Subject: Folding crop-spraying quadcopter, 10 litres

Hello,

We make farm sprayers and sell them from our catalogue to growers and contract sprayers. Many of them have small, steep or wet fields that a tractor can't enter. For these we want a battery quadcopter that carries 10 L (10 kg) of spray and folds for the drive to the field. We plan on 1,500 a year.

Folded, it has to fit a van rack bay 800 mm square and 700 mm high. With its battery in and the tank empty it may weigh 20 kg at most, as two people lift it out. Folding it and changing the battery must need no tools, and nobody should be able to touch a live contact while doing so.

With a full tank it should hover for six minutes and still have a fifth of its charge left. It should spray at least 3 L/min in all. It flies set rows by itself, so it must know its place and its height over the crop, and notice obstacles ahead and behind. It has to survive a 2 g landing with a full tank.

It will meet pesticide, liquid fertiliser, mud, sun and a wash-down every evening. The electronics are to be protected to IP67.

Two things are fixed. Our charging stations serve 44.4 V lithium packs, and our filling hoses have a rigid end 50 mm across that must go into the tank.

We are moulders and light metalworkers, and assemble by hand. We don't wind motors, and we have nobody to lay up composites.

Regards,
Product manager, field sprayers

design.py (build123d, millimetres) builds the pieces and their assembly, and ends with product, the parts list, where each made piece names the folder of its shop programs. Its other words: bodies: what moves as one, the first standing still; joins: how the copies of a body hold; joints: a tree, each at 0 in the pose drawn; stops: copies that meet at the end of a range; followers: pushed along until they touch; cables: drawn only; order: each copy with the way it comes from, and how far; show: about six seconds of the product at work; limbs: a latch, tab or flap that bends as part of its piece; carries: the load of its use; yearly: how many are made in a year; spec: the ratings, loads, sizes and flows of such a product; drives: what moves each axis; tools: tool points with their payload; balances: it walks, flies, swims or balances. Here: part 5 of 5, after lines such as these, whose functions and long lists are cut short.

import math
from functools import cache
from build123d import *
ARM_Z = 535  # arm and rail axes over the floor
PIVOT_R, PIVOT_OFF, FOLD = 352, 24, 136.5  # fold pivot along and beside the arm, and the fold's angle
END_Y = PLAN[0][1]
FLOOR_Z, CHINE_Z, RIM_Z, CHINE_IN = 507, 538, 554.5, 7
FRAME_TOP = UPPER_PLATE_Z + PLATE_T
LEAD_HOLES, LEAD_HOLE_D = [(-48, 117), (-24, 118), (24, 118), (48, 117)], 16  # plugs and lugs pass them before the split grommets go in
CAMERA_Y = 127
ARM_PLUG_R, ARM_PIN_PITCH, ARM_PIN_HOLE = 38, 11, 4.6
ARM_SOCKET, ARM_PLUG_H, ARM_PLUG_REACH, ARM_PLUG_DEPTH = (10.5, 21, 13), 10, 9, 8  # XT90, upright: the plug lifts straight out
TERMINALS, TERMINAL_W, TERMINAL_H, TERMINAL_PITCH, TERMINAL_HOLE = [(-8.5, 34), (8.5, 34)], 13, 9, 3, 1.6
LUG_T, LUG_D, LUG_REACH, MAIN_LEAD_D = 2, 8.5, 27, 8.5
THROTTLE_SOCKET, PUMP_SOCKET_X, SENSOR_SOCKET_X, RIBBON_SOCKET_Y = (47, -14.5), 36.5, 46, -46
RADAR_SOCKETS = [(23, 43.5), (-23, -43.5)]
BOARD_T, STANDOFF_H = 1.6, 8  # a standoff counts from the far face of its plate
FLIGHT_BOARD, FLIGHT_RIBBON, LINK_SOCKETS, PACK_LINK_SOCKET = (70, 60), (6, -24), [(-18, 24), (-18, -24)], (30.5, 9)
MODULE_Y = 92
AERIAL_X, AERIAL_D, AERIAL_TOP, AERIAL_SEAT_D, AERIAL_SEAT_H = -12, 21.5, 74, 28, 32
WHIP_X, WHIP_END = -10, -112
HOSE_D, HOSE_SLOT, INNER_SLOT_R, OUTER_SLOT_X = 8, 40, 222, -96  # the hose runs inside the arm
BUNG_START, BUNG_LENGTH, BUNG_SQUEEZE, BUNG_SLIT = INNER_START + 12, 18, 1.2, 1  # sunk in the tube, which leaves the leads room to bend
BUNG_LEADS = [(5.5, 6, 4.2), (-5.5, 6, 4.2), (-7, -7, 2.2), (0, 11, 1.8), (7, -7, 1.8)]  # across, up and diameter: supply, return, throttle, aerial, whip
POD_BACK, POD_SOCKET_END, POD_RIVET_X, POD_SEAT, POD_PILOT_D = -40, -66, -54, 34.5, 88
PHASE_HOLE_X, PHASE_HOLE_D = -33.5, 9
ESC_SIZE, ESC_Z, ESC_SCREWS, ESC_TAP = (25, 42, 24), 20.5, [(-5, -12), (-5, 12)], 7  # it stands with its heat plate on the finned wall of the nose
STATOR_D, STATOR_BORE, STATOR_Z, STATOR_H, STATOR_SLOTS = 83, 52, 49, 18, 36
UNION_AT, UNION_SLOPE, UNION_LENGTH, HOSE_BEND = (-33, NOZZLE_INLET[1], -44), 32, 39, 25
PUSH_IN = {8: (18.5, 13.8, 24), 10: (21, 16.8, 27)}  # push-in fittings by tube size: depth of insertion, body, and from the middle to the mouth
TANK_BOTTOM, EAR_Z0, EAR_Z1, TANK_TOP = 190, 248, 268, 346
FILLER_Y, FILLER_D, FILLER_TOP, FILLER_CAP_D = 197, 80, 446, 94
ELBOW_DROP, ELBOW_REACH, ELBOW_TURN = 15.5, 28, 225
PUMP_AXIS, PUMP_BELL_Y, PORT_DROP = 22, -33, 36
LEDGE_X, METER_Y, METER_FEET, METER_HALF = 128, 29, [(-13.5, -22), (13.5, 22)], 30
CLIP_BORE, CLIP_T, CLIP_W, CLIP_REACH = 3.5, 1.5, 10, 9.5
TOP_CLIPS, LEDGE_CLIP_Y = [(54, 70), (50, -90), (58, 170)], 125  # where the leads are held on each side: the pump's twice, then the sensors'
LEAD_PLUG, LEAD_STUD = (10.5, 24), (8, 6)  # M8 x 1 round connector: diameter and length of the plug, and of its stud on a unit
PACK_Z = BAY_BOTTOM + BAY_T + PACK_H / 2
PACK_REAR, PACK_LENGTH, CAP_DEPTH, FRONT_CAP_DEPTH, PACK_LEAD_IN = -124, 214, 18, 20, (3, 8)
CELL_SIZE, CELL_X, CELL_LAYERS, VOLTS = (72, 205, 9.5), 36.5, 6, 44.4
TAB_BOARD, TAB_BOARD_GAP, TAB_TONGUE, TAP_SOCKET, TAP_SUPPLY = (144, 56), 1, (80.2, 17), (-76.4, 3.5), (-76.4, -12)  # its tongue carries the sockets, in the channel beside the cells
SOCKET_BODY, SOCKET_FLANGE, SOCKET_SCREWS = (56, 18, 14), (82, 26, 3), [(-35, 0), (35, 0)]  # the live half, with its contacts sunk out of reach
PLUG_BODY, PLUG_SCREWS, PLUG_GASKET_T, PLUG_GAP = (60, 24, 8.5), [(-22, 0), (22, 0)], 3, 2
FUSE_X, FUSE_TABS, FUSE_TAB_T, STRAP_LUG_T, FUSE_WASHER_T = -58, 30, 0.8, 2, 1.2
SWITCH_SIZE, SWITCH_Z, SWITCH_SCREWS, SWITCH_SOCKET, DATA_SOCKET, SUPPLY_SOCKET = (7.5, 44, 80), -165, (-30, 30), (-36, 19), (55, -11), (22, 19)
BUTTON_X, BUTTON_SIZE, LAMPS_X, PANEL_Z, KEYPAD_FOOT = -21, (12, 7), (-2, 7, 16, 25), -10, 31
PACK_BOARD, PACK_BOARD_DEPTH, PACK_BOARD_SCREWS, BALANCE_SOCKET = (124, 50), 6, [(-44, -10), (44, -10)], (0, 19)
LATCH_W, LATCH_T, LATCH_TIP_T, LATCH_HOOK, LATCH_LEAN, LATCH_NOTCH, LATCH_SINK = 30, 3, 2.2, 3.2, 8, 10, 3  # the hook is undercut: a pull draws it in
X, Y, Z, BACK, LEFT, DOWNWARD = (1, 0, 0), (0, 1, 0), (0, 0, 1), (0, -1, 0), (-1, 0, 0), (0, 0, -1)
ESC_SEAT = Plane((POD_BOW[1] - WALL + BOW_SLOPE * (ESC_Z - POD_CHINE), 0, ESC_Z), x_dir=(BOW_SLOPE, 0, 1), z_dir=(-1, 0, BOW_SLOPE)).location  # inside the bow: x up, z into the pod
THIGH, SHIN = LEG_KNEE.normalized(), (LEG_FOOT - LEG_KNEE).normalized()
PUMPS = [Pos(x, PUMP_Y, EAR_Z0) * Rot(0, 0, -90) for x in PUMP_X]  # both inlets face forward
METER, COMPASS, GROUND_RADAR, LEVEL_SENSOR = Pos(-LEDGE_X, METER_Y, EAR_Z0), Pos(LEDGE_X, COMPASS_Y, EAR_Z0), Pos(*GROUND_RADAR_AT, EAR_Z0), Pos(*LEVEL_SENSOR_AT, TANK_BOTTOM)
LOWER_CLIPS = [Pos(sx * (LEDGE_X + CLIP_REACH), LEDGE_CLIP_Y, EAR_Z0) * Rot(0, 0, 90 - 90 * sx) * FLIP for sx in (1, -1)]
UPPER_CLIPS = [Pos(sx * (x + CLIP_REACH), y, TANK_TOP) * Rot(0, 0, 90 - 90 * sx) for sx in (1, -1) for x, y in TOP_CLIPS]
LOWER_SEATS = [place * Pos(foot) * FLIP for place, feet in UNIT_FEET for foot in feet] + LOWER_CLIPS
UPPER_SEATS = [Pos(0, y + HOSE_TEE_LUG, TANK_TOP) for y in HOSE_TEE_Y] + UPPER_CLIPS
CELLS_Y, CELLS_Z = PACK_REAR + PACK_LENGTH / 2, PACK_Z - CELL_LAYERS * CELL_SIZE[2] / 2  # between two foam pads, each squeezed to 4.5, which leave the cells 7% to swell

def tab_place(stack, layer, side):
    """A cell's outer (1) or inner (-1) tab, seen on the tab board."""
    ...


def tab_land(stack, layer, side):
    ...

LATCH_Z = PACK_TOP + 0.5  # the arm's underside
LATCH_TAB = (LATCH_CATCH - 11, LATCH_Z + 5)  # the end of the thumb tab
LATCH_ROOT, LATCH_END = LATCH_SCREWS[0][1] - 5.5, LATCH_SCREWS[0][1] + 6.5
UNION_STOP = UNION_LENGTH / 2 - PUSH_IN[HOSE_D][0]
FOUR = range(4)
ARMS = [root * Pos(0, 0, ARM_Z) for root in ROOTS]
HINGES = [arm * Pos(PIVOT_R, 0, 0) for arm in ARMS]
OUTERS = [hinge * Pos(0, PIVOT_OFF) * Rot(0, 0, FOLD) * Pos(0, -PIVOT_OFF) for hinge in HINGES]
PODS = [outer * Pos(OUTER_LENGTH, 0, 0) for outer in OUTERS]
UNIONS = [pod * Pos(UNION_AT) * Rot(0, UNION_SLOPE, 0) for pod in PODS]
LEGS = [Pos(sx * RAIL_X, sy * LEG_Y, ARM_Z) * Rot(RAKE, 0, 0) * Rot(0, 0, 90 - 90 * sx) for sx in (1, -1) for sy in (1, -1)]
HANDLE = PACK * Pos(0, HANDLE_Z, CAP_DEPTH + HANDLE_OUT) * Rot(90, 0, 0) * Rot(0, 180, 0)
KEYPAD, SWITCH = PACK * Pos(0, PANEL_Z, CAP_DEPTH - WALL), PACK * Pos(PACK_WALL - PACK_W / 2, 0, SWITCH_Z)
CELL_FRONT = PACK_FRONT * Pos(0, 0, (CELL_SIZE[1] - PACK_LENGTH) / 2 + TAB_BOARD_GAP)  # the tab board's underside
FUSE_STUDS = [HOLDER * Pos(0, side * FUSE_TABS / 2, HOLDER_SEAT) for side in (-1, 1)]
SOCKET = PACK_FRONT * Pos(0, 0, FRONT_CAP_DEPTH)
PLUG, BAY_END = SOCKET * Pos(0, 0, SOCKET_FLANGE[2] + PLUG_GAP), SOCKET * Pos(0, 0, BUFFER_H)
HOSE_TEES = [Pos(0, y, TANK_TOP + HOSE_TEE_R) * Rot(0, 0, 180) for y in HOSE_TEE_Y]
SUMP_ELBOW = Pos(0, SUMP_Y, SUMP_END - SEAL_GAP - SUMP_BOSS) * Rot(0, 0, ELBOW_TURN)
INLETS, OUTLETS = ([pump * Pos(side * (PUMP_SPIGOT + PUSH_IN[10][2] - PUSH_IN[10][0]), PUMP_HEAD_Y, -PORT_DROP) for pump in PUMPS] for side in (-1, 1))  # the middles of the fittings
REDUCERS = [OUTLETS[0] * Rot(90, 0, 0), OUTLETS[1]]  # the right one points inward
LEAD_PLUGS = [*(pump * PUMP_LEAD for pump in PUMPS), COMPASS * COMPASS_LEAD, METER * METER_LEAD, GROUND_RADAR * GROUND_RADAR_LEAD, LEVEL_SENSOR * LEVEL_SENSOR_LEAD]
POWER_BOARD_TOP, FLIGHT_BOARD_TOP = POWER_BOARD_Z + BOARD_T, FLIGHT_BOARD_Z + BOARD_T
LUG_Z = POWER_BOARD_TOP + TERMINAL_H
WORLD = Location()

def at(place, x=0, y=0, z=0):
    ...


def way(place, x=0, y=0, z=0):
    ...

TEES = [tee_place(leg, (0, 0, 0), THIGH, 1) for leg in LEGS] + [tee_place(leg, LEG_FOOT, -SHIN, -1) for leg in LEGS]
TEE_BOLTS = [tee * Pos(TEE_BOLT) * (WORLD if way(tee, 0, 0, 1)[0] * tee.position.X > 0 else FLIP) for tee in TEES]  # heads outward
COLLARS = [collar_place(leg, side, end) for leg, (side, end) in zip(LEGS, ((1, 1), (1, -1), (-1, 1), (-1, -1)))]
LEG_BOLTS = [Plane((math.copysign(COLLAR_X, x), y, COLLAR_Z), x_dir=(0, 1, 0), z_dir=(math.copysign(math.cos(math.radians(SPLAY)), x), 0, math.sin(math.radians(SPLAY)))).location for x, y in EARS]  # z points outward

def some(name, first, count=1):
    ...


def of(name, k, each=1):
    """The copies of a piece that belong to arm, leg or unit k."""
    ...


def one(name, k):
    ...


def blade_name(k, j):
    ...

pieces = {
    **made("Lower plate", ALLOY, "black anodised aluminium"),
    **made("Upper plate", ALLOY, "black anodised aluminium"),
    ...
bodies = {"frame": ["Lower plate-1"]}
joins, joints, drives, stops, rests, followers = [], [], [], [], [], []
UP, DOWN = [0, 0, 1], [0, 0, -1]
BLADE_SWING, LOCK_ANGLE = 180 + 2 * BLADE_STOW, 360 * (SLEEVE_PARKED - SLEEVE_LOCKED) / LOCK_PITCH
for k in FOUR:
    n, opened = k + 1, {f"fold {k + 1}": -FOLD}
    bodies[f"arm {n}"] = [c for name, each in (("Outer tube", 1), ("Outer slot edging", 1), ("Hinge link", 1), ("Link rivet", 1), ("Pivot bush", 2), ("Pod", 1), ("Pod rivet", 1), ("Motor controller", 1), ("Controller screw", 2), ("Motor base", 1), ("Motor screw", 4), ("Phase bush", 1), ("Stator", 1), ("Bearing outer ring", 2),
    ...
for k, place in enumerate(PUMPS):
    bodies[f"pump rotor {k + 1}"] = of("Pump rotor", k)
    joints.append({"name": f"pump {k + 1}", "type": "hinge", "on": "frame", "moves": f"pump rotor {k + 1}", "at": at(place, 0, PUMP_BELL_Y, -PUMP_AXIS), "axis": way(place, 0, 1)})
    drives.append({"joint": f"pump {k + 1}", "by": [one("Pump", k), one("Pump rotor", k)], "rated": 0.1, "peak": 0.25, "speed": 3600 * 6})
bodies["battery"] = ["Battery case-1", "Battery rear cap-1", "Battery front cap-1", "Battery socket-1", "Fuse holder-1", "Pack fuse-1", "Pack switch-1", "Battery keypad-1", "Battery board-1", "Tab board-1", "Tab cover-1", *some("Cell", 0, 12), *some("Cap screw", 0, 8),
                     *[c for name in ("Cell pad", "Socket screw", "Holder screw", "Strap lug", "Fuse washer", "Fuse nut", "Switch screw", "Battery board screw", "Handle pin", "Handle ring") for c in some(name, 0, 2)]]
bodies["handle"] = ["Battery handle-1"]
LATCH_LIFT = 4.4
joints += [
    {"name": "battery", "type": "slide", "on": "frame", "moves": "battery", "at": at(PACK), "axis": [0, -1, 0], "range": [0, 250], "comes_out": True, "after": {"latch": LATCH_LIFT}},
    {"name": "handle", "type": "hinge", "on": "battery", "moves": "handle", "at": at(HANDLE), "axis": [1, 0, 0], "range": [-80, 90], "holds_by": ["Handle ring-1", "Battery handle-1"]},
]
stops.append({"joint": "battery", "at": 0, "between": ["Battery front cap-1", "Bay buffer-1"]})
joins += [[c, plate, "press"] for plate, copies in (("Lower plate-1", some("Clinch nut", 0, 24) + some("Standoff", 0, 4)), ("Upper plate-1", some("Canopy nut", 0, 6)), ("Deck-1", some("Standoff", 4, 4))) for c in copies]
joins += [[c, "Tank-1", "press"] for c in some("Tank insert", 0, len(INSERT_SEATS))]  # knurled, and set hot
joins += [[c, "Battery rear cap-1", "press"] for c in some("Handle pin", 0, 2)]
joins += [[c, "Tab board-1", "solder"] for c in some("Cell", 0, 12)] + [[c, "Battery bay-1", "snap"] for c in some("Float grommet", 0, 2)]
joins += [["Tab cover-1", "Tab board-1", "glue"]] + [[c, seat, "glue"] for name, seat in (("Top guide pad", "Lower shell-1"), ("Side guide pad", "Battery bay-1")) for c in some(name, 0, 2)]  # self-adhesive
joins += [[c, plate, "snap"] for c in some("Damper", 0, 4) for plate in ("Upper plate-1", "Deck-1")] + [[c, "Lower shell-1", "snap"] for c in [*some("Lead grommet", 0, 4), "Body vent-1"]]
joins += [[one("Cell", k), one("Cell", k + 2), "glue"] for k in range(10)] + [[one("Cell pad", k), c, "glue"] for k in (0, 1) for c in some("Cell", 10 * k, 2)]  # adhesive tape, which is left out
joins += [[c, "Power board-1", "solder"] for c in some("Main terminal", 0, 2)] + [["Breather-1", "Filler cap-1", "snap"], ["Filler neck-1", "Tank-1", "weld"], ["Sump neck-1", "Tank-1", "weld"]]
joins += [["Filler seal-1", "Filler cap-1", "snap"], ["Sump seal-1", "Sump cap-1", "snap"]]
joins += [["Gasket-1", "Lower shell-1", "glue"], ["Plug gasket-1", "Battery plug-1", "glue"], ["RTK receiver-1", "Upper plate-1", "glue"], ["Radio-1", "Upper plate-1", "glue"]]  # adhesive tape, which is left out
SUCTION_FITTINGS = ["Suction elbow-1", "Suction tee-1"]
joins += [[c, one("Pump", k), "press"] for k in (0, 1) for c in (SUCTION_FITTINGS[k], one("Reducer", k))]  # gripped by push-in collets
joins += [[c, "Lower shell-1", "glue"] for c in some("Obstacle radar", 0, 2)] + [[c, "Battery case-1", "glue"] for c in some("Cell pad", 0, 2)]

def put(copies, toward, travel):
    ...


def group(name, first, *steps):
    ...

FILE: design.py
def outer_arm_steps(k):
    pod, ring = PODS[k], lambda j: [one("Bearing outer ring", 2 * k + j), one("Bearing inner ring", 2 * k + j)]
    return [
        group(f"bell {k + 1}", one("Motor bell", k), put(one("Magnet ring", k), DOWN, 35), put(one("Motor shaft", k), UP, 45)),
        # The shaft goes into the upper bearing while a sleeve in the open bore backs its inner ring; the lower bearing follows, pressed on both rings against an anvil on the shaft's head
        group(f"motor {k + 1}", one("Motor base", k), put(ring(1), DOWN, 35), put(one("Phase bush", k), UP, 35), put(one("Stator", k), UP, 30), put(f"@bell {k + 1}", UP, 45),
              put(one("Bearing spacer", k), DOWN, 30), put(ring(0), DOWN, 20), put(one("Bore circlip", k), DOWN, 10), put(one("Shaft washer", k), DOWN, 10), put(one("Shaft screw", k), DOWN, 20)),
        group(f"outer arm {k + 1}", one("Outer tube", k), put(one("Hinge link", k), way(pod, -1), 70), put(one("Link rivet", k), way(pod, 0, 1), 15), put(one("Pivot bush", 2 * k), UP, 10), put(one("Pivot bush", 2 * k + 1), DOWN, 10),
              put(one("Lock sleeve", k), way(pod, 1), 310), put(one("Outer slot edging", k), DOWN, 10), put(one("Pod", k), way(pod, 1), 35), put(one("Pod rivet", k), DOWN, 15), put(one("Motor controller", k), UP, 40),
              put(of("Controller screw", k, 2), way(pod * ESC_SEAT, 0, 0, -1), 25), put(f"@motor {k + 1}", UP, 15), put(of("Motor screw", k, 4), DOWN, 70),
              put(one("Nozzle stalk", k), DOWN, 20), put(one("Jam nut", k), DOWN, 20), put(of("Nozzle body", k) + of("Nozzle cap", k), DOWN, 20),
              put(one("Nozzle hose", k), UP, 19), put(of("Hose union", k) + of("Union collar", k, 2), way(UNIONS[k], -1), 20)),
    ]


def inner_arm_steps(k):
    return group(f"inner arm {k + 1}", one("Inner tube", k), put(one("Arm grommet", k), way(ARMS[k], -1), 90), put(one("Inner slot edging", k), DOWN, 10),
                 put(one("Hinge stub", k), way(ARMS[k], 1), 50), put(one("Stub rivet", k), DOWN, 15), put(one("Aerial", k), UP, 20), put(one("Whip", k), DOWN, 15))


def side_steps(s):
    legs = (2 * s, 2 * s + 1)
    pins = lambda first: [put(of("Tee pin", k + first, 2), way(TEE_BOLTS[k + first], 0, 0, 1), 26) for k in legs]
    return [
        group(f"rail {s + 1}", one("Rail", s), put(one("Tee", legs[0]), [0, 1, 0], 80), put(one("Tee", legs[1]), [0, -1, 0], 80), *pins(0)),
        put(f"@rail {s + 1}", DOWN, 60),
        group(f"skid {s + 1}", one("Skid", s), *[put(one(name, k + first), [0, 1 - 2 * (k % 2), 0], travel) for name, first, travel in (("Tee", 4, 200), ("Skid sleeve", 0, 120)) for k in legs], *pins(4)),
        *[group(f"leg {k + 1}", one("Leg", k), put(one("Leg collar", k), way(LEGS[k], *-THIGH), 320), put(one("Collar rivet", k), way(COLLARS[k], 0, -1), 15)) for k in legs],
    ]


order = [
    {"put": ["Lower plate-1"]},
    put(some("Clinch nut", 0, 16), DOWN, 10), put(some("Clinch nut", 16, 8), UP, 10), put(some("Standoff", 0, 4), DOWN, 10), put(some("Root clamp", 0, 4), UP, 30),
    *[step for k in FOUR for step in (inner_arm_steps(k), put(f"@inner arm {k + 1}", UP, 60))],
    group("upper plate", "Upper plate-1", put(some("Canopy nut", 0, 6), DOWN, 10)),
    put(some("Root clamp", 4, 4), UP, 30), put("@upper plate", UP, 20), put(some("Root bolt", 0, 16), UP, 55),
    group("shell", "Lower shell-1", put([*some("Lead grommet", 0, 4), "Body vent-1"], DOWN, 10), put("Camera-1", DOWN, 10), put(some("Camera screw", 0, 2), UP, 60), put("Battery latch-1", DOWN, 10), put(some("Latch screw", 0, 2), DOWN, 20),
          put(some("Top guide pad", 0, 2), DOWN, 10)),
    put("@shell", DOWN, 60), put(some("Shell screw", 0, 4), DOWN, 25), put(some("Bay ring", 0, 4), DOWN, 10),
    group("bay", "Battery bay-1", put(some("Float grommet", 0, 2), [0, 1, 0], 10), put(["Battery plug-1", *some("Bay buffer", 0, 2)], [0, -1, 0], 20), put("Plug gasket-1", [0, -1, 0], 25), put(some("Plug washer", 0, 2), [0, 1, 0], 10),
          put(some("Plug screw", 0, 2) + some("Buffer screw", 0, 2), [0, 1, 0], 15), *[put(one("Side guide pad", s), [2 * s - 1, 0, 0], 10) for s in (0, 1)]),
    put("@bay", DOWN, 40), put(some("Bay screw", 0, 4), DOWN, 90), put(some("Obstacle radar", 0, 2), UP, 40),
    put(some("Rail clamp right", 0, 2) + some("Rail clamp left", 0, 2), UP, 30),
    *[step for s in (0, 1) for step in side_steps(s)],
    put(some("Rail cap right", 0, 2) + some("Rail cap left", 0, 2), DOWN, 30), put(some("Rail screw", 0, 16), DOWN, 30),
    *[put(f"@leg {k + 1}", way(LEGS[k], *THIGH), 30) for k in FOUR],
    *[put(f"@skid {s + 1}", way(LEGS[2 * s], *SHIN), 30) for s in (0, 1)],
    *[put(of("Tee screw", k, 2), way(place, 0, 0, 1), 15) for k, place in enumerate(TEES)],
    *[step for k, place in enumerate(TEE_BOLTS) for step in (put(one("Tee bolt", k), way(place, 0, 0, 1), 35), put(one("Tee nut", k), way(place, 0, 0, -1), 12))],
    group("sump", "Sump cap-1", put("Sump seal-1", UP, 25), put("Sump elbow-1", DOWN, 15)),
    group("filler", "Filler cap-1", put("Filler seal-1", DOWN, 25), put("Breather-1", UP, 10)),
    *[group(f"pump {k + 1}", of("Pump", k) + of("Pump rotor", k), put(SUCTION_FITTINGS[k], way(PUMPS[k], -1), 25), put(one("Reducer", k), way(PUMPS[k], 1), 25)) for k in (0, 1)],
    group("tank", "Tank-1", put("Filler neck-1", UP, 10), put("Sump neck-1", DOWN, 10), put(some("Tank insert", 0, len(LOWER_SEATS)), DOWN, 15), put("Strainer-1", DOWN, 50), put("@sump", DOWN, 25), put("@pump 1", DOWN, 30), put("@pump 2", DOWN, 30),
          put(["Flow meter-1", "Compass-1", "Ground radar-1", "Level sensor-1", *some("Lead clip", 0, len(LOWER_CLIPS))], DOWN, 30), put(some("Unit screw", 0, len(LOWER_SEATS)), DOWN, 70),
          *[put(one("Lead plug", k), way(place, 0, 0, 1), 12) for k, place in enumerate(LEAD_PLUGS)],
          put(some("Tank insert", len(LOWER_SEATS), len(UPPER_SEATS)), UP, 15), put(some("Hose tee", 0, 2) + some("Lead clip", len(LOWER_CLIPS), len(UPPER_CLIPS)), UP, 20), put(some("Unit screw", len(LOWER_SEATS), len(UPPER_SEATS)), UP, 20),
          put(some("Tank tab", 0, 4), DOWN, 30), put(some("Compression limiter", 0, 4), UP, 90), put(some("Tank bolt", 0, 4), UP, 90), put(some("Lock nut", 8, 4), DOWN, 10), put("@filler", UP, 25)),
    put("@tank", [0, 1, 0], 320),
    *[put(one("Side strap", s), way(LEG_BOLTS[2 * s], 0, 0, 1), 15) for s in (0, 1)],
    *[step for s in (0, 1) for step in (put(of("Leg bolt", s, 2), way(LEG_BOLTS[2 * s], 0, 0, 1), 40), put(some("Lock nut", 4 + 2 * s, 2), way(LEG_BOLTS[2 * s], 0, 0, -1), 10))],
    *[step for k in FOUR for step in (*outer_arm_steps(k), put(f"@outer arm {k + 1}", way(PODS[k], 0, -1), 90))],
    *[{"put": [one("Arm rest", k)], "path": [[0, 0, -100], [100 * v for v in way(ARMS[k], 1)]]} for k in FOUR],
    put(some("Rest screw", 0, 4), DOWN, 20), put(some("Pivot bolt", 0, 4), UP, 60), put(some("Lock nut", 0, 4), DOWN, 140),
    # The bungs go in round the leads once these are pulled through with their plugs, which then lie back over the upper plate until the power board is in
    *[{"put": [one("Tube bung", k)], "path": [[(BUNG_START - 34) * v for v in way(ARMS[k], -1)], [0, 0, 45]]} for k in FOUR],
    group("power board", "Power board-1", put(some("Arm socket", 0, 4) + some("Main terminal", 0, 2), UP, 15)),
    put("@power board", UP, 45), put(some("Board screw", 0, 4), UP, 40), put(some("Cable lug", 0, 2), UP, 35), put(some("Terminal screw", 0, 2), UP, 35), put(some("Arm plug", 0, 4), UP, 40), put(some("Damper", 0, 4), UP, 15),
    group("deck", "Deck-1", put(some("Standoff", 4, 4), DOWN, 10), put("Flight board-1", UP, 10), put(some("Board screw", 4, 4), UP, 10)),
    put("@deck", UP, 15), put(["RTK receiver-1", "Radio-1"], UP, 20),
    put("Gasket-1", UP, 60), put("Canopy-1", UP, 50), put(some("Canopy screw", 0, 6), UP, 50),
    *[step for k in FOUR for step in (group(f"bar {k + 1}", one("Lower bar", k), put(of("Blade pin", k, 2), DOWN, 25)), put(f"@bar {k + 1}", UP, 15))], put([one("Blade washer", 2 * i) for i in range(8)], UP, 15),
    *[step for k in FOUR for j in (k % 2, 1 - k % 2) for step in (group(f"blade {2 * k + j + 1}", blade_name(k, j), put(one("Blade bush", 2 * k + j), UP, 15)), put(f"@blade {2 * k + j + 1}", UP, 40))],
    put([one("Blade washer", 2 * i + 1) for i in range(8)], UP, 15),
    *[step for k in FOUR for step in (group(f"upper bar {k + 1}", one("Upper bar", k), put(of("Blade ring", k, 2), DOWN, 10)), put(f"@upper bar {k + 1}", UP, 15))],
    put(some("Bar screw", 0, 16), UP, 30), put(some("Blade bolt", 0, 8), UP, 25),
    group("cells", "Cell pad-1", *[put(of("Cell", k, 2), UP, 15) for k in range(CELL_LAYERS)], put("Cell pad-2", UP, 10), put("Tab board-1", [0, 1, 0], 10), put("Tab cover-1", [0, 1, 0], 10)),
    group("front cap", "Battery front cap-1", put("Fuse holder-1", [0, -1, 0], 25), put(some("Holder screw", 0, 2), [0, 1, 0], 15), put("Battery socket-1", [0, 1, 0], 20), put(some("Socket screw", 0, 2), [0, 1, 0], 15),
          *[put(copies, [0, -1, 0], 25) for copies in (some("Strap lug", 0, 2), "Pack fuse-1", some("Fuse washer", 0, 2), some("Fuse nut", 0, 2))]),
    group("rear cap", "Battery rear cap-1", put("Battery keypad-1", [0, 1, 0], 25), put("Battery board-1", [0, 1, 0], 20), put(some("Battery board screw", 0, 2), [0, 1, 0], 20), put("Battery handle-1", [0, -1, 0], 20), put(some("Handle ring", 0, 2), [0, -1, 0], 15),
          *[put(one("Handle pin", k), way(HANDLE, 1 - 2 * k), 55) for k in (0, 1)]),
    # With cells and switch in the case, each cap lies open beside its mouth on the folded length of its straps and leads: the straps are soldered to tab board and switch, and the leads plugged, before it is shut
    group("battery", "Battery case-1", put("Pack switch-1", [0, 1, 0], 95), put(some("Switch screw", 0, 2), [-1, 0, 0], 10),
          put("@cells", [0, -1, 0], 220), put("@front cap", [0, 1, 0], 15), put("@rear cap", [0, -1, 0], 15), put(some("Cap screw", 0, 4), [0, -1, 0], 35), put(some("Cap screw", 4, 4), [0, 1, 0], 30)),
    put("@battery", [0, -1, 0], 260),
]

# Supply rails
#   44.4 V, 87 A in hover with a full tank, 122 A at the rotors' rated torque and 300 A for seconds: twelve cells, 200 A fuse, pack switch, sunk socket on the pack and plug in the bay, two 6 AWG leads, 200 A terminals on the power board.
#     The battery's button turns the pack switch on and off, and on the ground its monitor opens it on a fault. While the motors are armed the flight board holds the switch on, by a contact and an optocoupler of its own:
#     in flight only the fuse opens, and the monitor's warnings go to the flight board. Pulling the battery isolates everything.
#   Cell taps: a fuse at each land of the tab board, and a flat 15-way harness with the thermistor along the right channel to the battery board, which has a second supply lead beside it.
#   44.4 V to each motor controller (21 A in hover, 30 A rated, 75 A for seconds): XT90 on the power board, two 12 AWG leads through the arm; three phase leads go on to the stator.
#   44.4 V to each pump (1 A) with its speed pulse: fused plug on the power board, a lead through the floor and clipped round the tank to an M8 plug, like those of flow meter, level sensor, compass and ground radar.
#   12 V 2 A from the power board's converter: the radio, which feeds the camera and takes its video, and through a current-limiting switch each the two obstacle radars, and the ground radar with the compass.
#   5 V 2 A from its second converter, inside the body only: flight board and RTK receiver. Flow meter and level sensor have a current-limited 5 V 0.1 A regulator of their own.
#   Throttle pulses: flight board, ribbon to the power board, a twin lead through each arm. The motors have no brake and no encoder; the radio disarms them.
#   Leads to pumps, sensors, radars, camera, receiver and radio carry supply, return and signal in one sheath; each is drawn as one
#   Spray: strainer, sump elbow, flow meter, suction tee and elbow, pumps, reducers; the right pump feeds the front nozzles, the left the rear, by hoses inside the arms.
cables = []


def cable(d, finish, *stretches):
    """Each stretch is a body, a place, and (point, direction) pairs seen from that place."""
    cables.append({"d": d, "finish": finish, "through": [[body, at(place, *p), way(place, *v)] for body, place, *points in stretches for p, v in points]})


RED, DARK, GREY, HOSE = "red rubber", "black rubber", "#202022 rubber", "clear"


def through_bung(lead, outward=1):
    return [((x, *BUNG_LEADS[lead][:2]), (outward, 0, 0)) for x in (BUNG_START, BUNG_START + BUNG_LENGTH)[::outward]]


def into_controller(k, up, across, outward=-1):
    return f"arm {k + 1}", PODS[k] * ESC_SEAT, ((up, across, ESC_SIZE[2]), (0, 0, outward))


def through_fold(k, y, z):
    """Out of the stub's bore, round the pivot in a loop, and into the link's ring."""
    half = HINGES[k] * Pos(0, PIVOT_OFF) * Rot(0, 0, FOLD / 2) * Pos(0, -PIVOT_OFF)
    return [("frame", HINGES[k], ((-30, y, z), X), ((0, y, z), X)), ("frame", half, ((0, y, z), X)), (f"arm {k + 1}", OUTERS[k], ((0, y, z), X), ((30, y, z), X))]


def service_loop(k, y):
    """An arm's power lead passes over the nearest plug to the next arm's socket; with that length its plug lies aside, and lifts."""
    mouth, top = ARM_PLUG_R - ARM_PLUG_REACH, POWER_BOARD_TOP + ARM_SOCKET[2] + ARM_PLUG_H - ARM_Z
    return [("frame", ARMS[(k + 1) % 4], ((mouth, -y, top - ARM_PLUG_H / 2), LEFT)), ("frame", ARMS[k], ((mouth, y, top + 3.5), X), ((ARM_PLUG_R + 5, y, top + 3.5), X))]


LANE_Z = 557  # thin leads cross the power leads at this height
for k in FOUR:
    arm = f"arm {k + 1}"
    for lead, y, z, finish in ((0, 5.5, 3, RED), (1, -5.5, 3, DARK)):
        cable(4.2, finish, *service_loop(k, y), ("frame", ARMS[k], *through_bung(lead), ((140, y, z), X)), *through_fold(k, y, z), (arm, PODS[k], ((-48, y, z), X)), into_controller(k, -8, y * 1.6))
    cable(2.2, GREY, ("frame", ARMS[k], ((*THROTTLE_SOCKET, POWER_BOARD_TOP + 4 - ARM_Z), Z), ((56, -12.5, 1), (1, 0.3, 0)), *through_bung(2), ((140, 0, 8), X)), *through_fold(k, 0, 8), (arm, PODS[k], ((-48, 0, 7), X)), into_controller(k, -6, 0))
    for dx, y in ((-1.8, 0), (1.2, 2), (1.2, -2)):
        cable(3, DARK, into_controller(k, 2, y * 2, 1), (arm, PODS[k], ((PHASE_HOLE_X + dx + 12, y * 1.5, POD_SEAT - 12), LEFT), ((PHASE_HOLE_X + dx, y, POD_SEAT), Z), ((PHASE_HOLE_X + dx, y, STATOR_Z - 4), Z)))
    sx, sy = (1 if k in (0, 3) else -1), (1 if k < 2 else -1)
    tee, (depth, _, reach) = at(HOSE_TEES[k // 2]), PUSH_IN[HOSE_D]
    cable(HOSE_D, HOSE, ("frame", WORLD, *[((sx * x, tee[1], tee[2]), (sx, 0, 0)) for x in (reach - depth, reach)], ((sx * 74, tee[1] + sy * 10, tee[2] + 28), (sx, 0.45 * sy, 1)), ((sx * 108, sy * 92, 452), (0.3 * sx, 0.8 * sy, 1))),
          ("frame", ARMS[k], ((188, 0, -36), (1, 0, 0.7)), ((INNER_SLOT_R, 0, -16.8), (1, 0, 0.42)), ((270, 0, -6), X)), *through_fold(k, 0, -6),
          (arm, PODS[k], ((-145, 0, -6), X), ((OUTER_SLOT_X, 0, -15.8), (1, 0, -0.42))), (arm, UNIONS[k], ((-UNION_LENGTH / 2, 0, 0), X), ((-UNION_STOP, 0, 0), X)))
    for place, start, down, lane, end_y, end_x in ((AERIAL_X, 19.6, -1, 12, 1, 6 + 8 * (k // 2)), (WHIP_X, -17.5, 1, -13, -1, 14 - 8 * (k // 2))):  # aerial leads to the receiver, whip leads to the radio
        cable(1.8, GREY, ("frame", HINGES[k], ((place, 0, start), (0, 0, down)), ((place - 9, 7 * (down > 0), lane * 0.95), LEFT), ((-70, 9 * (down > 0), lane * 0.9), LEFT)),
              ("frame", ARMS[k], ((160, 9 * (down > 0), lane * 0.9), LEFT), *through_bung(3 + (down > 0), -1),
               *([((62, 0, 12.5), (-1, 0, 0.25)), ((40, 0, LANE_Z - ARM_Z), (-1, 0, 0.2))] if down < 0 else [((54, 14, 2), (-1, 0.3, 1)), ((36, 15, LANE_Z + 2 - ARM_Z), (-1, -0.2, 0.4))])),
              ("frame", WORLD, ((sx * (end_x - 2), 0 if sy != end_y else end_y * 22, LANE_Z + 3 + down), (-0.2 * sx, end_y, 0) if sy != end_y else (-sx, 0.6 * end_y, 0)),
               ((sx * end_x, end_y * (MODULE_Y - 20), FRAME_TOP + 7), (0, end_y, 0))))

CELLS_END, BOARD_BACK = CELLS_Y - CELL_SIZE[1] / 2, PACK_REAR - PACK_BOARD_DEPTH + 4
SWITCH_X, SWITCH_FRONT = at(SWITCH, SWITCH_SIZE[0] / 2)[0], at(SWITCH, 0, 0, -SWITCH_SIZE[2] / 2)[1]
SOCKET_BACK, SOCKET_TAILS = at(SOCKET, 0, 0, -SOCKET_BODY[2])[1], 11
LANDS_Y, STRAP_Z = at(CELL_FRONT, 0, 0, BOARD_T)[1], tab_land(1, CELL_LAYERS - 1, -1)[1]
NEAR_Y, FAR_Y, FOLD_R = LANDS_Y + 3.1, LANDS_Y + 15.5, 6.2  # a folded strap lies on the tab cover and under the cap's floor
IN_PACK, END_LAND_X = Pos(0, 0, PACK_Z), tab_place(1, 0, -1)[0]
lug_end = lambda k, toward: ("battery", FUSE_STUDS[k], ((12, 0, STRAP_LUG_T / 2), toward))
fold = lambda x, z, out: [((x, NEAR_Y, z), (out, 0, 0)), ((x + out * FOLD_R, NEAR_Y + FOLD_R, z), Y), ((x, FAR_Y, z), (-out, 0, 0))]
# Inside the pack the current runs in sleeved flexible copper straps 20 x 2; those between case and front cap are folded once, 100 and 120 long, as service loops. They are drawn round
cable(2, RED, ("battery", IN_PACK, ((END_LAND_X, LANDS_Y + 1, STRAP_Z), LEFT), *fold(-8, STRAP_Z, -1)), lug_end(0, LEFT))
cable(2, RED, lug_end(1, X), ("battery", IN_PACK, ((22, FAR_Y, -STRAP_Z), LEFT), ((SOCKET_TAILS, FAR_Y, -SOCKET_BODY[1] / 2), Z)))
cable(2, DARK, ("battery", IN_PACK, ((-END_LAND_X, LANDS_Y + 1, STRAP_Z), LEFT), ((-34, NEAR_Y, STRAP_Z), LEFT), ((SWITCH_X + 8, NEAR_Y, 11), LEFT), ((SWITCH_X, SWITCH_FRONT + 2, 11), BACK), ((SWITCH_X, SWITCH_FRONT, 11), BACK)))
cable(2, DARK, ("battery", IN_PACK, ((SWITCH_X, SWITCH_FRONT, -11), Y), ((SWITCH_X, SWITCH_FRONT + 2, -11), Y), ((SWITCH_X + 8, NEAR_Y, -11), X), *fold(-1, -STRAP_Z, 1), ((-SOCKET_TAILS, FAR_Y, -SOCKET_BODY[1] / 2), Z)))
cable(2, "copper", ("battery", CELL_FRONT, *[((*tab_land(stack, 0, -1), BOARD_T + 1), X) for stack in (-1, 1)]))  # the bar between the two stacks
for stack in (1, -1):  # the folded tabs
    for layer in range(CELL_LAYERS - 1):
        cable(0.6, "copper", ("battery", CELL_FRONT, *[((*tab_place(stack, n, (-1) ** layer), BOARD_T + 0.3), Y) for n in (layer, layer + 1)]))


def to_battery_board(side, z, turn_x, socket, lane=0.0):
    """Out of a side channel, and behind the cells past its socket and back, so that it is plugged while the rear cap lies open."""
    x, up = socket
    rise, y = math.copysign(max(abs(up - z) / 2, 6.5), up - z), CELLS_END - 1.6 - lane
    return [((-side * SWITCH_X, CELLS_END + 7, z), BACK), ((side * 68, y, z), (-side, 0, 0)), ((turn_x, y, up - 2 * rise), (-side, 0, 0)), ((turn_x - side * abs(rise), y, up - rise), (0, 0, rise)), ((turn_x, y, up), (side, 0, 0)), ((x, BOARD_BACK, up), (side, -0.3, 0))]


cable(2, GREY, ("battery", IN_PACK, ((SWITCH_X, SWITCH_FRONT - SWITCH_SIZE[2], 0), BACK), *to_battery_board(-1, 0, -18, SWITCH_SOCKET, 2.2)))  # the switch's gates and shunt
cable(2, GREY, ("battery", IN_PACK, ((-10, SOCKET_BACK, 6.5), (-1, -0.4, 0)), ((-40, NEAR_Y + 2.4, 6.5), LEFT), ((-46.5, NEAR_Y + 2.4, 0), DOWNWARD), ((-40, NEAR_Y + 2.4, -6.5), X), ((62, NEAR_Y + 1, -6.5), X),
                ((-SWITCH_X, SWITCH_FRONT + 4, -21), (0, -1, -0.3)), ((-SWITCH_X, 60, -22), BACK), *to_battery_board(1, -22, 22, DATA_SOCKET, 2.2)))  # data and hold-on
for d, start, turn_x, socket, lane in ((1.2, TAP_SOCKET, -16, BALANCE_SOCKET, 0), (1.6, TAP_SUPPLY, 4, SUPPLY_SOCKET, 1.6)):  # the flat harness of the taps, and the second supply
    cable(d, GREY, ("battery", CELL_FRONT, ((*start, -4), DOWNWARD)), ("battery", IN_PACK, *to_battery_board(1, start[1], turn_x, socket, lane)))


def through_floor(side, dx, lane):
    """Over the arm's leads, along the main lead, down through the outer grommet and over the bay's end wall."""
    x, y = side * (LEAD_HOLES[3][0] + dx), LEAD_HOLES[3][1]
    return [((side * (31 + lane), 24, LANE_Z + 5), (-0.5 * side, 1, 0)), ((side * (21 + lane), 68, 548), (0.1 * side, 1, -0.25)), ((x, y, FLOOR_Z + 6), DOWNWARD), ((x, y, FLOOR_Z - 2), DOWNWARD), ((x, y + 20, 474), DOWNWARD), ((x, y + 20, 410), DOWNWARD)]


def through_clip(place, toward):
    """toward: along the aircraft, forward (1) or back (-1)."""
    x, y, z = at(place, -CLIP_REACH, 0, CLIP_BORE / 2 + CLIP_T)
    return [((x, y + end * toward * CLIP_W / 2, z), (0, toward, 0)) for end in (-1, 1)]


def into_plug(k):
    return "frame", LEAD_PLUGS[k], ((0, 0, LEAD_PLUG[1]), DOWNWARD)


def into_fitting(place, along, d, inward=True, reach=None):
    """Between a push-in fitting's mouth and its stop."""
    reach, along = reach or PUSH_IN[d][2], Vector(along)
    return "frame", place, *[(along * s, -along if inward else along) for s in (reach, reach - PUSH_IN[d][0])[:: 1 if inward else -1]]


MAIN_Z, PLUG_MIDDLE = LUG_Z + LUG_D / 2, at(PLUG, 0, 0, PLUG_BODY[2] / 2)[1]
SENSOR_FORKS = [((84, 216, EAR_Z0 - 8), (0.5, -1, 0)), ((-LEDGE_X, LEDGE_CLIP_Y - 14, EAR_Z0 - 4.5), (0, -1, -0.25))]  # moulded Y joints: the leads of ground radar and level sensor branch off here
for k, (sx, finish) in enumerate(((1, RED), (-1, DARK))):
    x, y = sx * LEAD_HOLES[2][0], LEAD_HOLES[2][1]
    cable(MAIN_LEAD_D, finish, ("frame", WORLD, ((x - sx * 6, PLUG_MIDDLE, PACK_Z + PLUG_BODY[1] / 2), (0.15 * sx, 0, 1)), ((x, y, FLOOR_Z - 1.5), Z), ((x, y, FLOOR_Z + 3), Z), ((x, y - 7.7, MAIN_Z - 7.7), (0, -1, 1)),
                                ((x - sx * 3, y - 28, MAIN_Z), (-0.3 * sx, -1, 0)), ((sx * TERMINALS[1][0], TERMINALS[1][1] + LUG_REACH, MAIN_Z), BACK)))  # bowed, so that the plug can float
    clips, plug_x = UPPER_CLIPS[3 * k : 3 * k + 3], at(LEAD_PLUGS[k])[0]
    cable(3.4, GREY, ("frame", WORLD, ((sx * PUMP_SOCKET_X, 0, POWER_BOARD_TOP + 7), Z), *through_floor(sx, -1.8, -2), *through_clip(clips[0], -1), *through_clip(clips[1], -1), ((sx * 50, -108, TANK_TOP + 3), (0, -1, -0.1)),
                      ((sx * 50, -140, 308), (0, -0.55, -1)), ((plug_x, -173, EAR_Z0 - 6), DOWNWARD)), into_plug(k))
    cable(3.4, GREY, ("frame", WORLD, ((sx * SENSOR_SOCKET_X, 0, POWER_BOARD_TOP + 4), Z), *through_floor(sx, 1.8, 2)[:-1], ((sx * 52, 137, 385), DOWNWARD), *through_clip(clips[2], 1), ((sx * 58, 200, TANK_TOP + 3), (0, 1, -0.1)),
                      ((sx * 58, 233, 308), (0, 0.55, -1)), ((sx * 60, 254, 260), DOWNWARD), ((sx * 84, *SENSOR_FORKS[0][0][1:]), (0.5 * sx, -1, 0)), *through_clip(LOWER_CLIPS[k], -1), *SENSOR_FORKS[1:][:k]), into_plug(2 + k))
    behind = [((58, -161, EAR_Z0 - PORT_DROP), LEFT), ((26, -162, 244), Z), ((28, -148, 310), (0, 0.5, 1)), ((30, -100, 366), (0, 1, 0.15)), ((22, -40, 368), (-0.4, 1, -0.1))] if sx > 0 else [((-20, -160, 272), (0.05, 0.15, 1)), ((-8, -108, 357), (0.2, 1, 0.2))]
    cable(HOSE_D, HOSE, into_fitting(REDUCERS[k], Z, HOSE_D, False), ("frame", WORLD, *behind), into_fitting(HOSE_TEES[k], Y, HOSE_D))
    x, y = RADAR_SOCKETS[k]
    cable(3, GREY, ("frame", WORLD, ((0, sx * (END_Y - 17), 547), (0, -sx, 0)), ((x / 3, sx * 70, 547), (x / 60, -sx, 0)), ((x, y, POWER_BOARD_TOP + 4), DOWNWARD)))  # obstacle radars
    cable(3, GREY, ("frame", WORLD, ((-22, sx * (MODULE_Y - 20), FRAME_TOP + 12), (0, -sx, 0)), ((-19, sx * 44, FLIGHT_BOARD_TOP + 8), (0, -sx, 0.4)), ((*LINK_SOCKETS[k], FLIGHT_BOARD_TOP + 4), (0, -sx, -1.5))))  # receiver and radio
cable(3.4, GREY, ("frame", WORLD, SENSOR_FORKS[0], ((101, 204, EAR_Z0 - 16), (1, 0, -0.3)), ((114, 216, EAR_Z0 - 18), Y), ((98, 229, EAR_Z0 - 15), LEFT)), into_plug(4))
cable(3.4, GREY, ("frame", WORLD, SENSOR_FORKS[1], ((-106, 76, 205), (0.2, -0.6, -1))), into_plug(5))
ELBOW_PORT, METER_PORTS = SUMP_ELBOW * Pos(0, 0, -ELBOW_DROP), METER * Pos(0, 0, -PORT_DROP)
# The loop lets the hose out of the elbow, so that the sump cap unscrews
cable(10, HOSE, into_fitting(ELBOW_PORT, BACK, 10, False, ELBOW_REACH), ("frame", WORLD, ((-88, 122, 172), (-1, 0, 0.75))), into_fitting(METER_PORTS, Y, 10, True, METER_HALF))
cable(10, HOSE, into_fitting(METER_PORTS, BACK, 10, False, METER_HALF), into_fitting(INLETS[1], BACK, 10))
cable(10, HOSE, into_fitting(INLETS[1], Y, 10, False), into_fitting(INLETS[0], BACK, 10))
cable(1.2, "grey plastic", ("frame", WORLD, ((*FLIGHT_RIBBON, FLIGHT_BOARD_TOP + 4), (0, -0.5, 1)), ((0, -44, 580), BACK), ((0, -58, 566), DOWNWARD), ((0, RIBBON_SOCKET_Y, POWER_BOARD_TOP + 4), DOWNWARD)))  # ribbon
x, y = LEAD_HOLES[3][0], LEAD_HOLES[3][1] - 2.8
cable(2, GREY, ("frame", WORLD, ((-13, CAMERA_Y + 4, FLOOR_Z - 14), LEFT), ((-34, CAMERA_Y, FLOOR_Z - 16), (-1, -0.7, 0)), ((-x, y, FLOOR_Z - 2), Z), ((-x, y, FLOOR_Z + 3), Z), ((-35, 98, 531), (0.6, -1, 0.7)), ((-14, 70, 552), (0.1, -1, 0.2)), ((-17, 30, LANE_Z - 2), BACK),
                ((-18, -40, LANE_Z - 2), BACK), ((-18, 20 - MODULE_Y, FRAME_TOP + 5), BACK)))  # camera to radio
cable(2, GREY, ("frame", WORLD, ((PLUG_BODY[0] / 2, PLUG_MIDDLE, PACK_Z + 4), X), ((x, y, FLOOR_Z - 16), Z), ((x, y, FLOOR_Z + 3), Z), ((35, 98, 531), (-0.6, -1, 0.7)), ((14, 70, 551), (-0.1, -1, 0.2)), ((16, 48, 568), (0.1, -0.5, 1)), ((27, 24, FLIGHT_BOARD_TOP + 13), (0.3, -1, 0)),
                ((*PACK_LINK_SOCKET, FLIGHT_BOARD_TOP + 4), DOWNWARD)))  # battery data and hold-on

every = lambda name, value, motion="": {f"{name} {k + 1}{motion}": value for k in FOUR}
product = {
    "name": "Folding 10-litre crop-spraying quadcopter",
    "yearly": 1500,
    "pieces": pieces,
    "bodies": bodies,
    "joins": joins,
    "joints": joints,
    "stops": stops,
    "limbs": [{"name": "latch", "of": "Battery latch-1", "box": [[-LATCH_W, LATCH_TAB[0] - 1, LATCH_Z - 5], [LATCH_W, LATCH_ROOT, FLOOR_Z + 1]], "at": [0, LATCH_ROOT, LATCH_Z + LATCH_T / 2], "axis": [-1, 0, 0], "range": [0, LATCH_LIFT]},
              {"name": "button", "of": "Battery keypad-1", "box": [[BUTTON_X - 7.5, -8, -7], [BUTTON_X + 12, 8, 4]], "at": at(KEYPAD, BUTTON_X + 12, 0, -0.5), "axis": way(KEYPAD, 0, -1), "range": [0, 4]}, *rests],
    "followers": followers,
    "drives": drives,
    "tools": [{"on": "Tank-1", "at": [0, 44, 283], "payload_kg": 10}],
    "carries": [{"on": ["Tank-1"], "newtons": 100}],
    "balances": True,
    "cables": cables,
    "order": order,
    "show": [
        {"move": every("fold", -FOLD), "seconds": 1.5},
        {"move": {**every("lock", LOCK_ANGLE), **every("blade", BLADE_SWING / 2, "a"), **every("blade", BLADE_SWING / 2, "b")}, "seconds": 1.5},
        {"move": {**every("rotor", 2880), "pump 1": 2880, "pump 2": 2880}, "seconds": 3, "steady": True},
    ],
    "spec": {"size": [666.4, 666.4, 630], "grams": 12250 + 5150, "volts": VOLTS, "ip": 67,
             "flows": [{"of": "water", "bar": 0.03, "in": [0, FILLER_Y, FILLER_TOP - 10], "out": at(ELBOW_PORT, 0, 4 - ELBOW_REACH), "bore": 6}]},
}
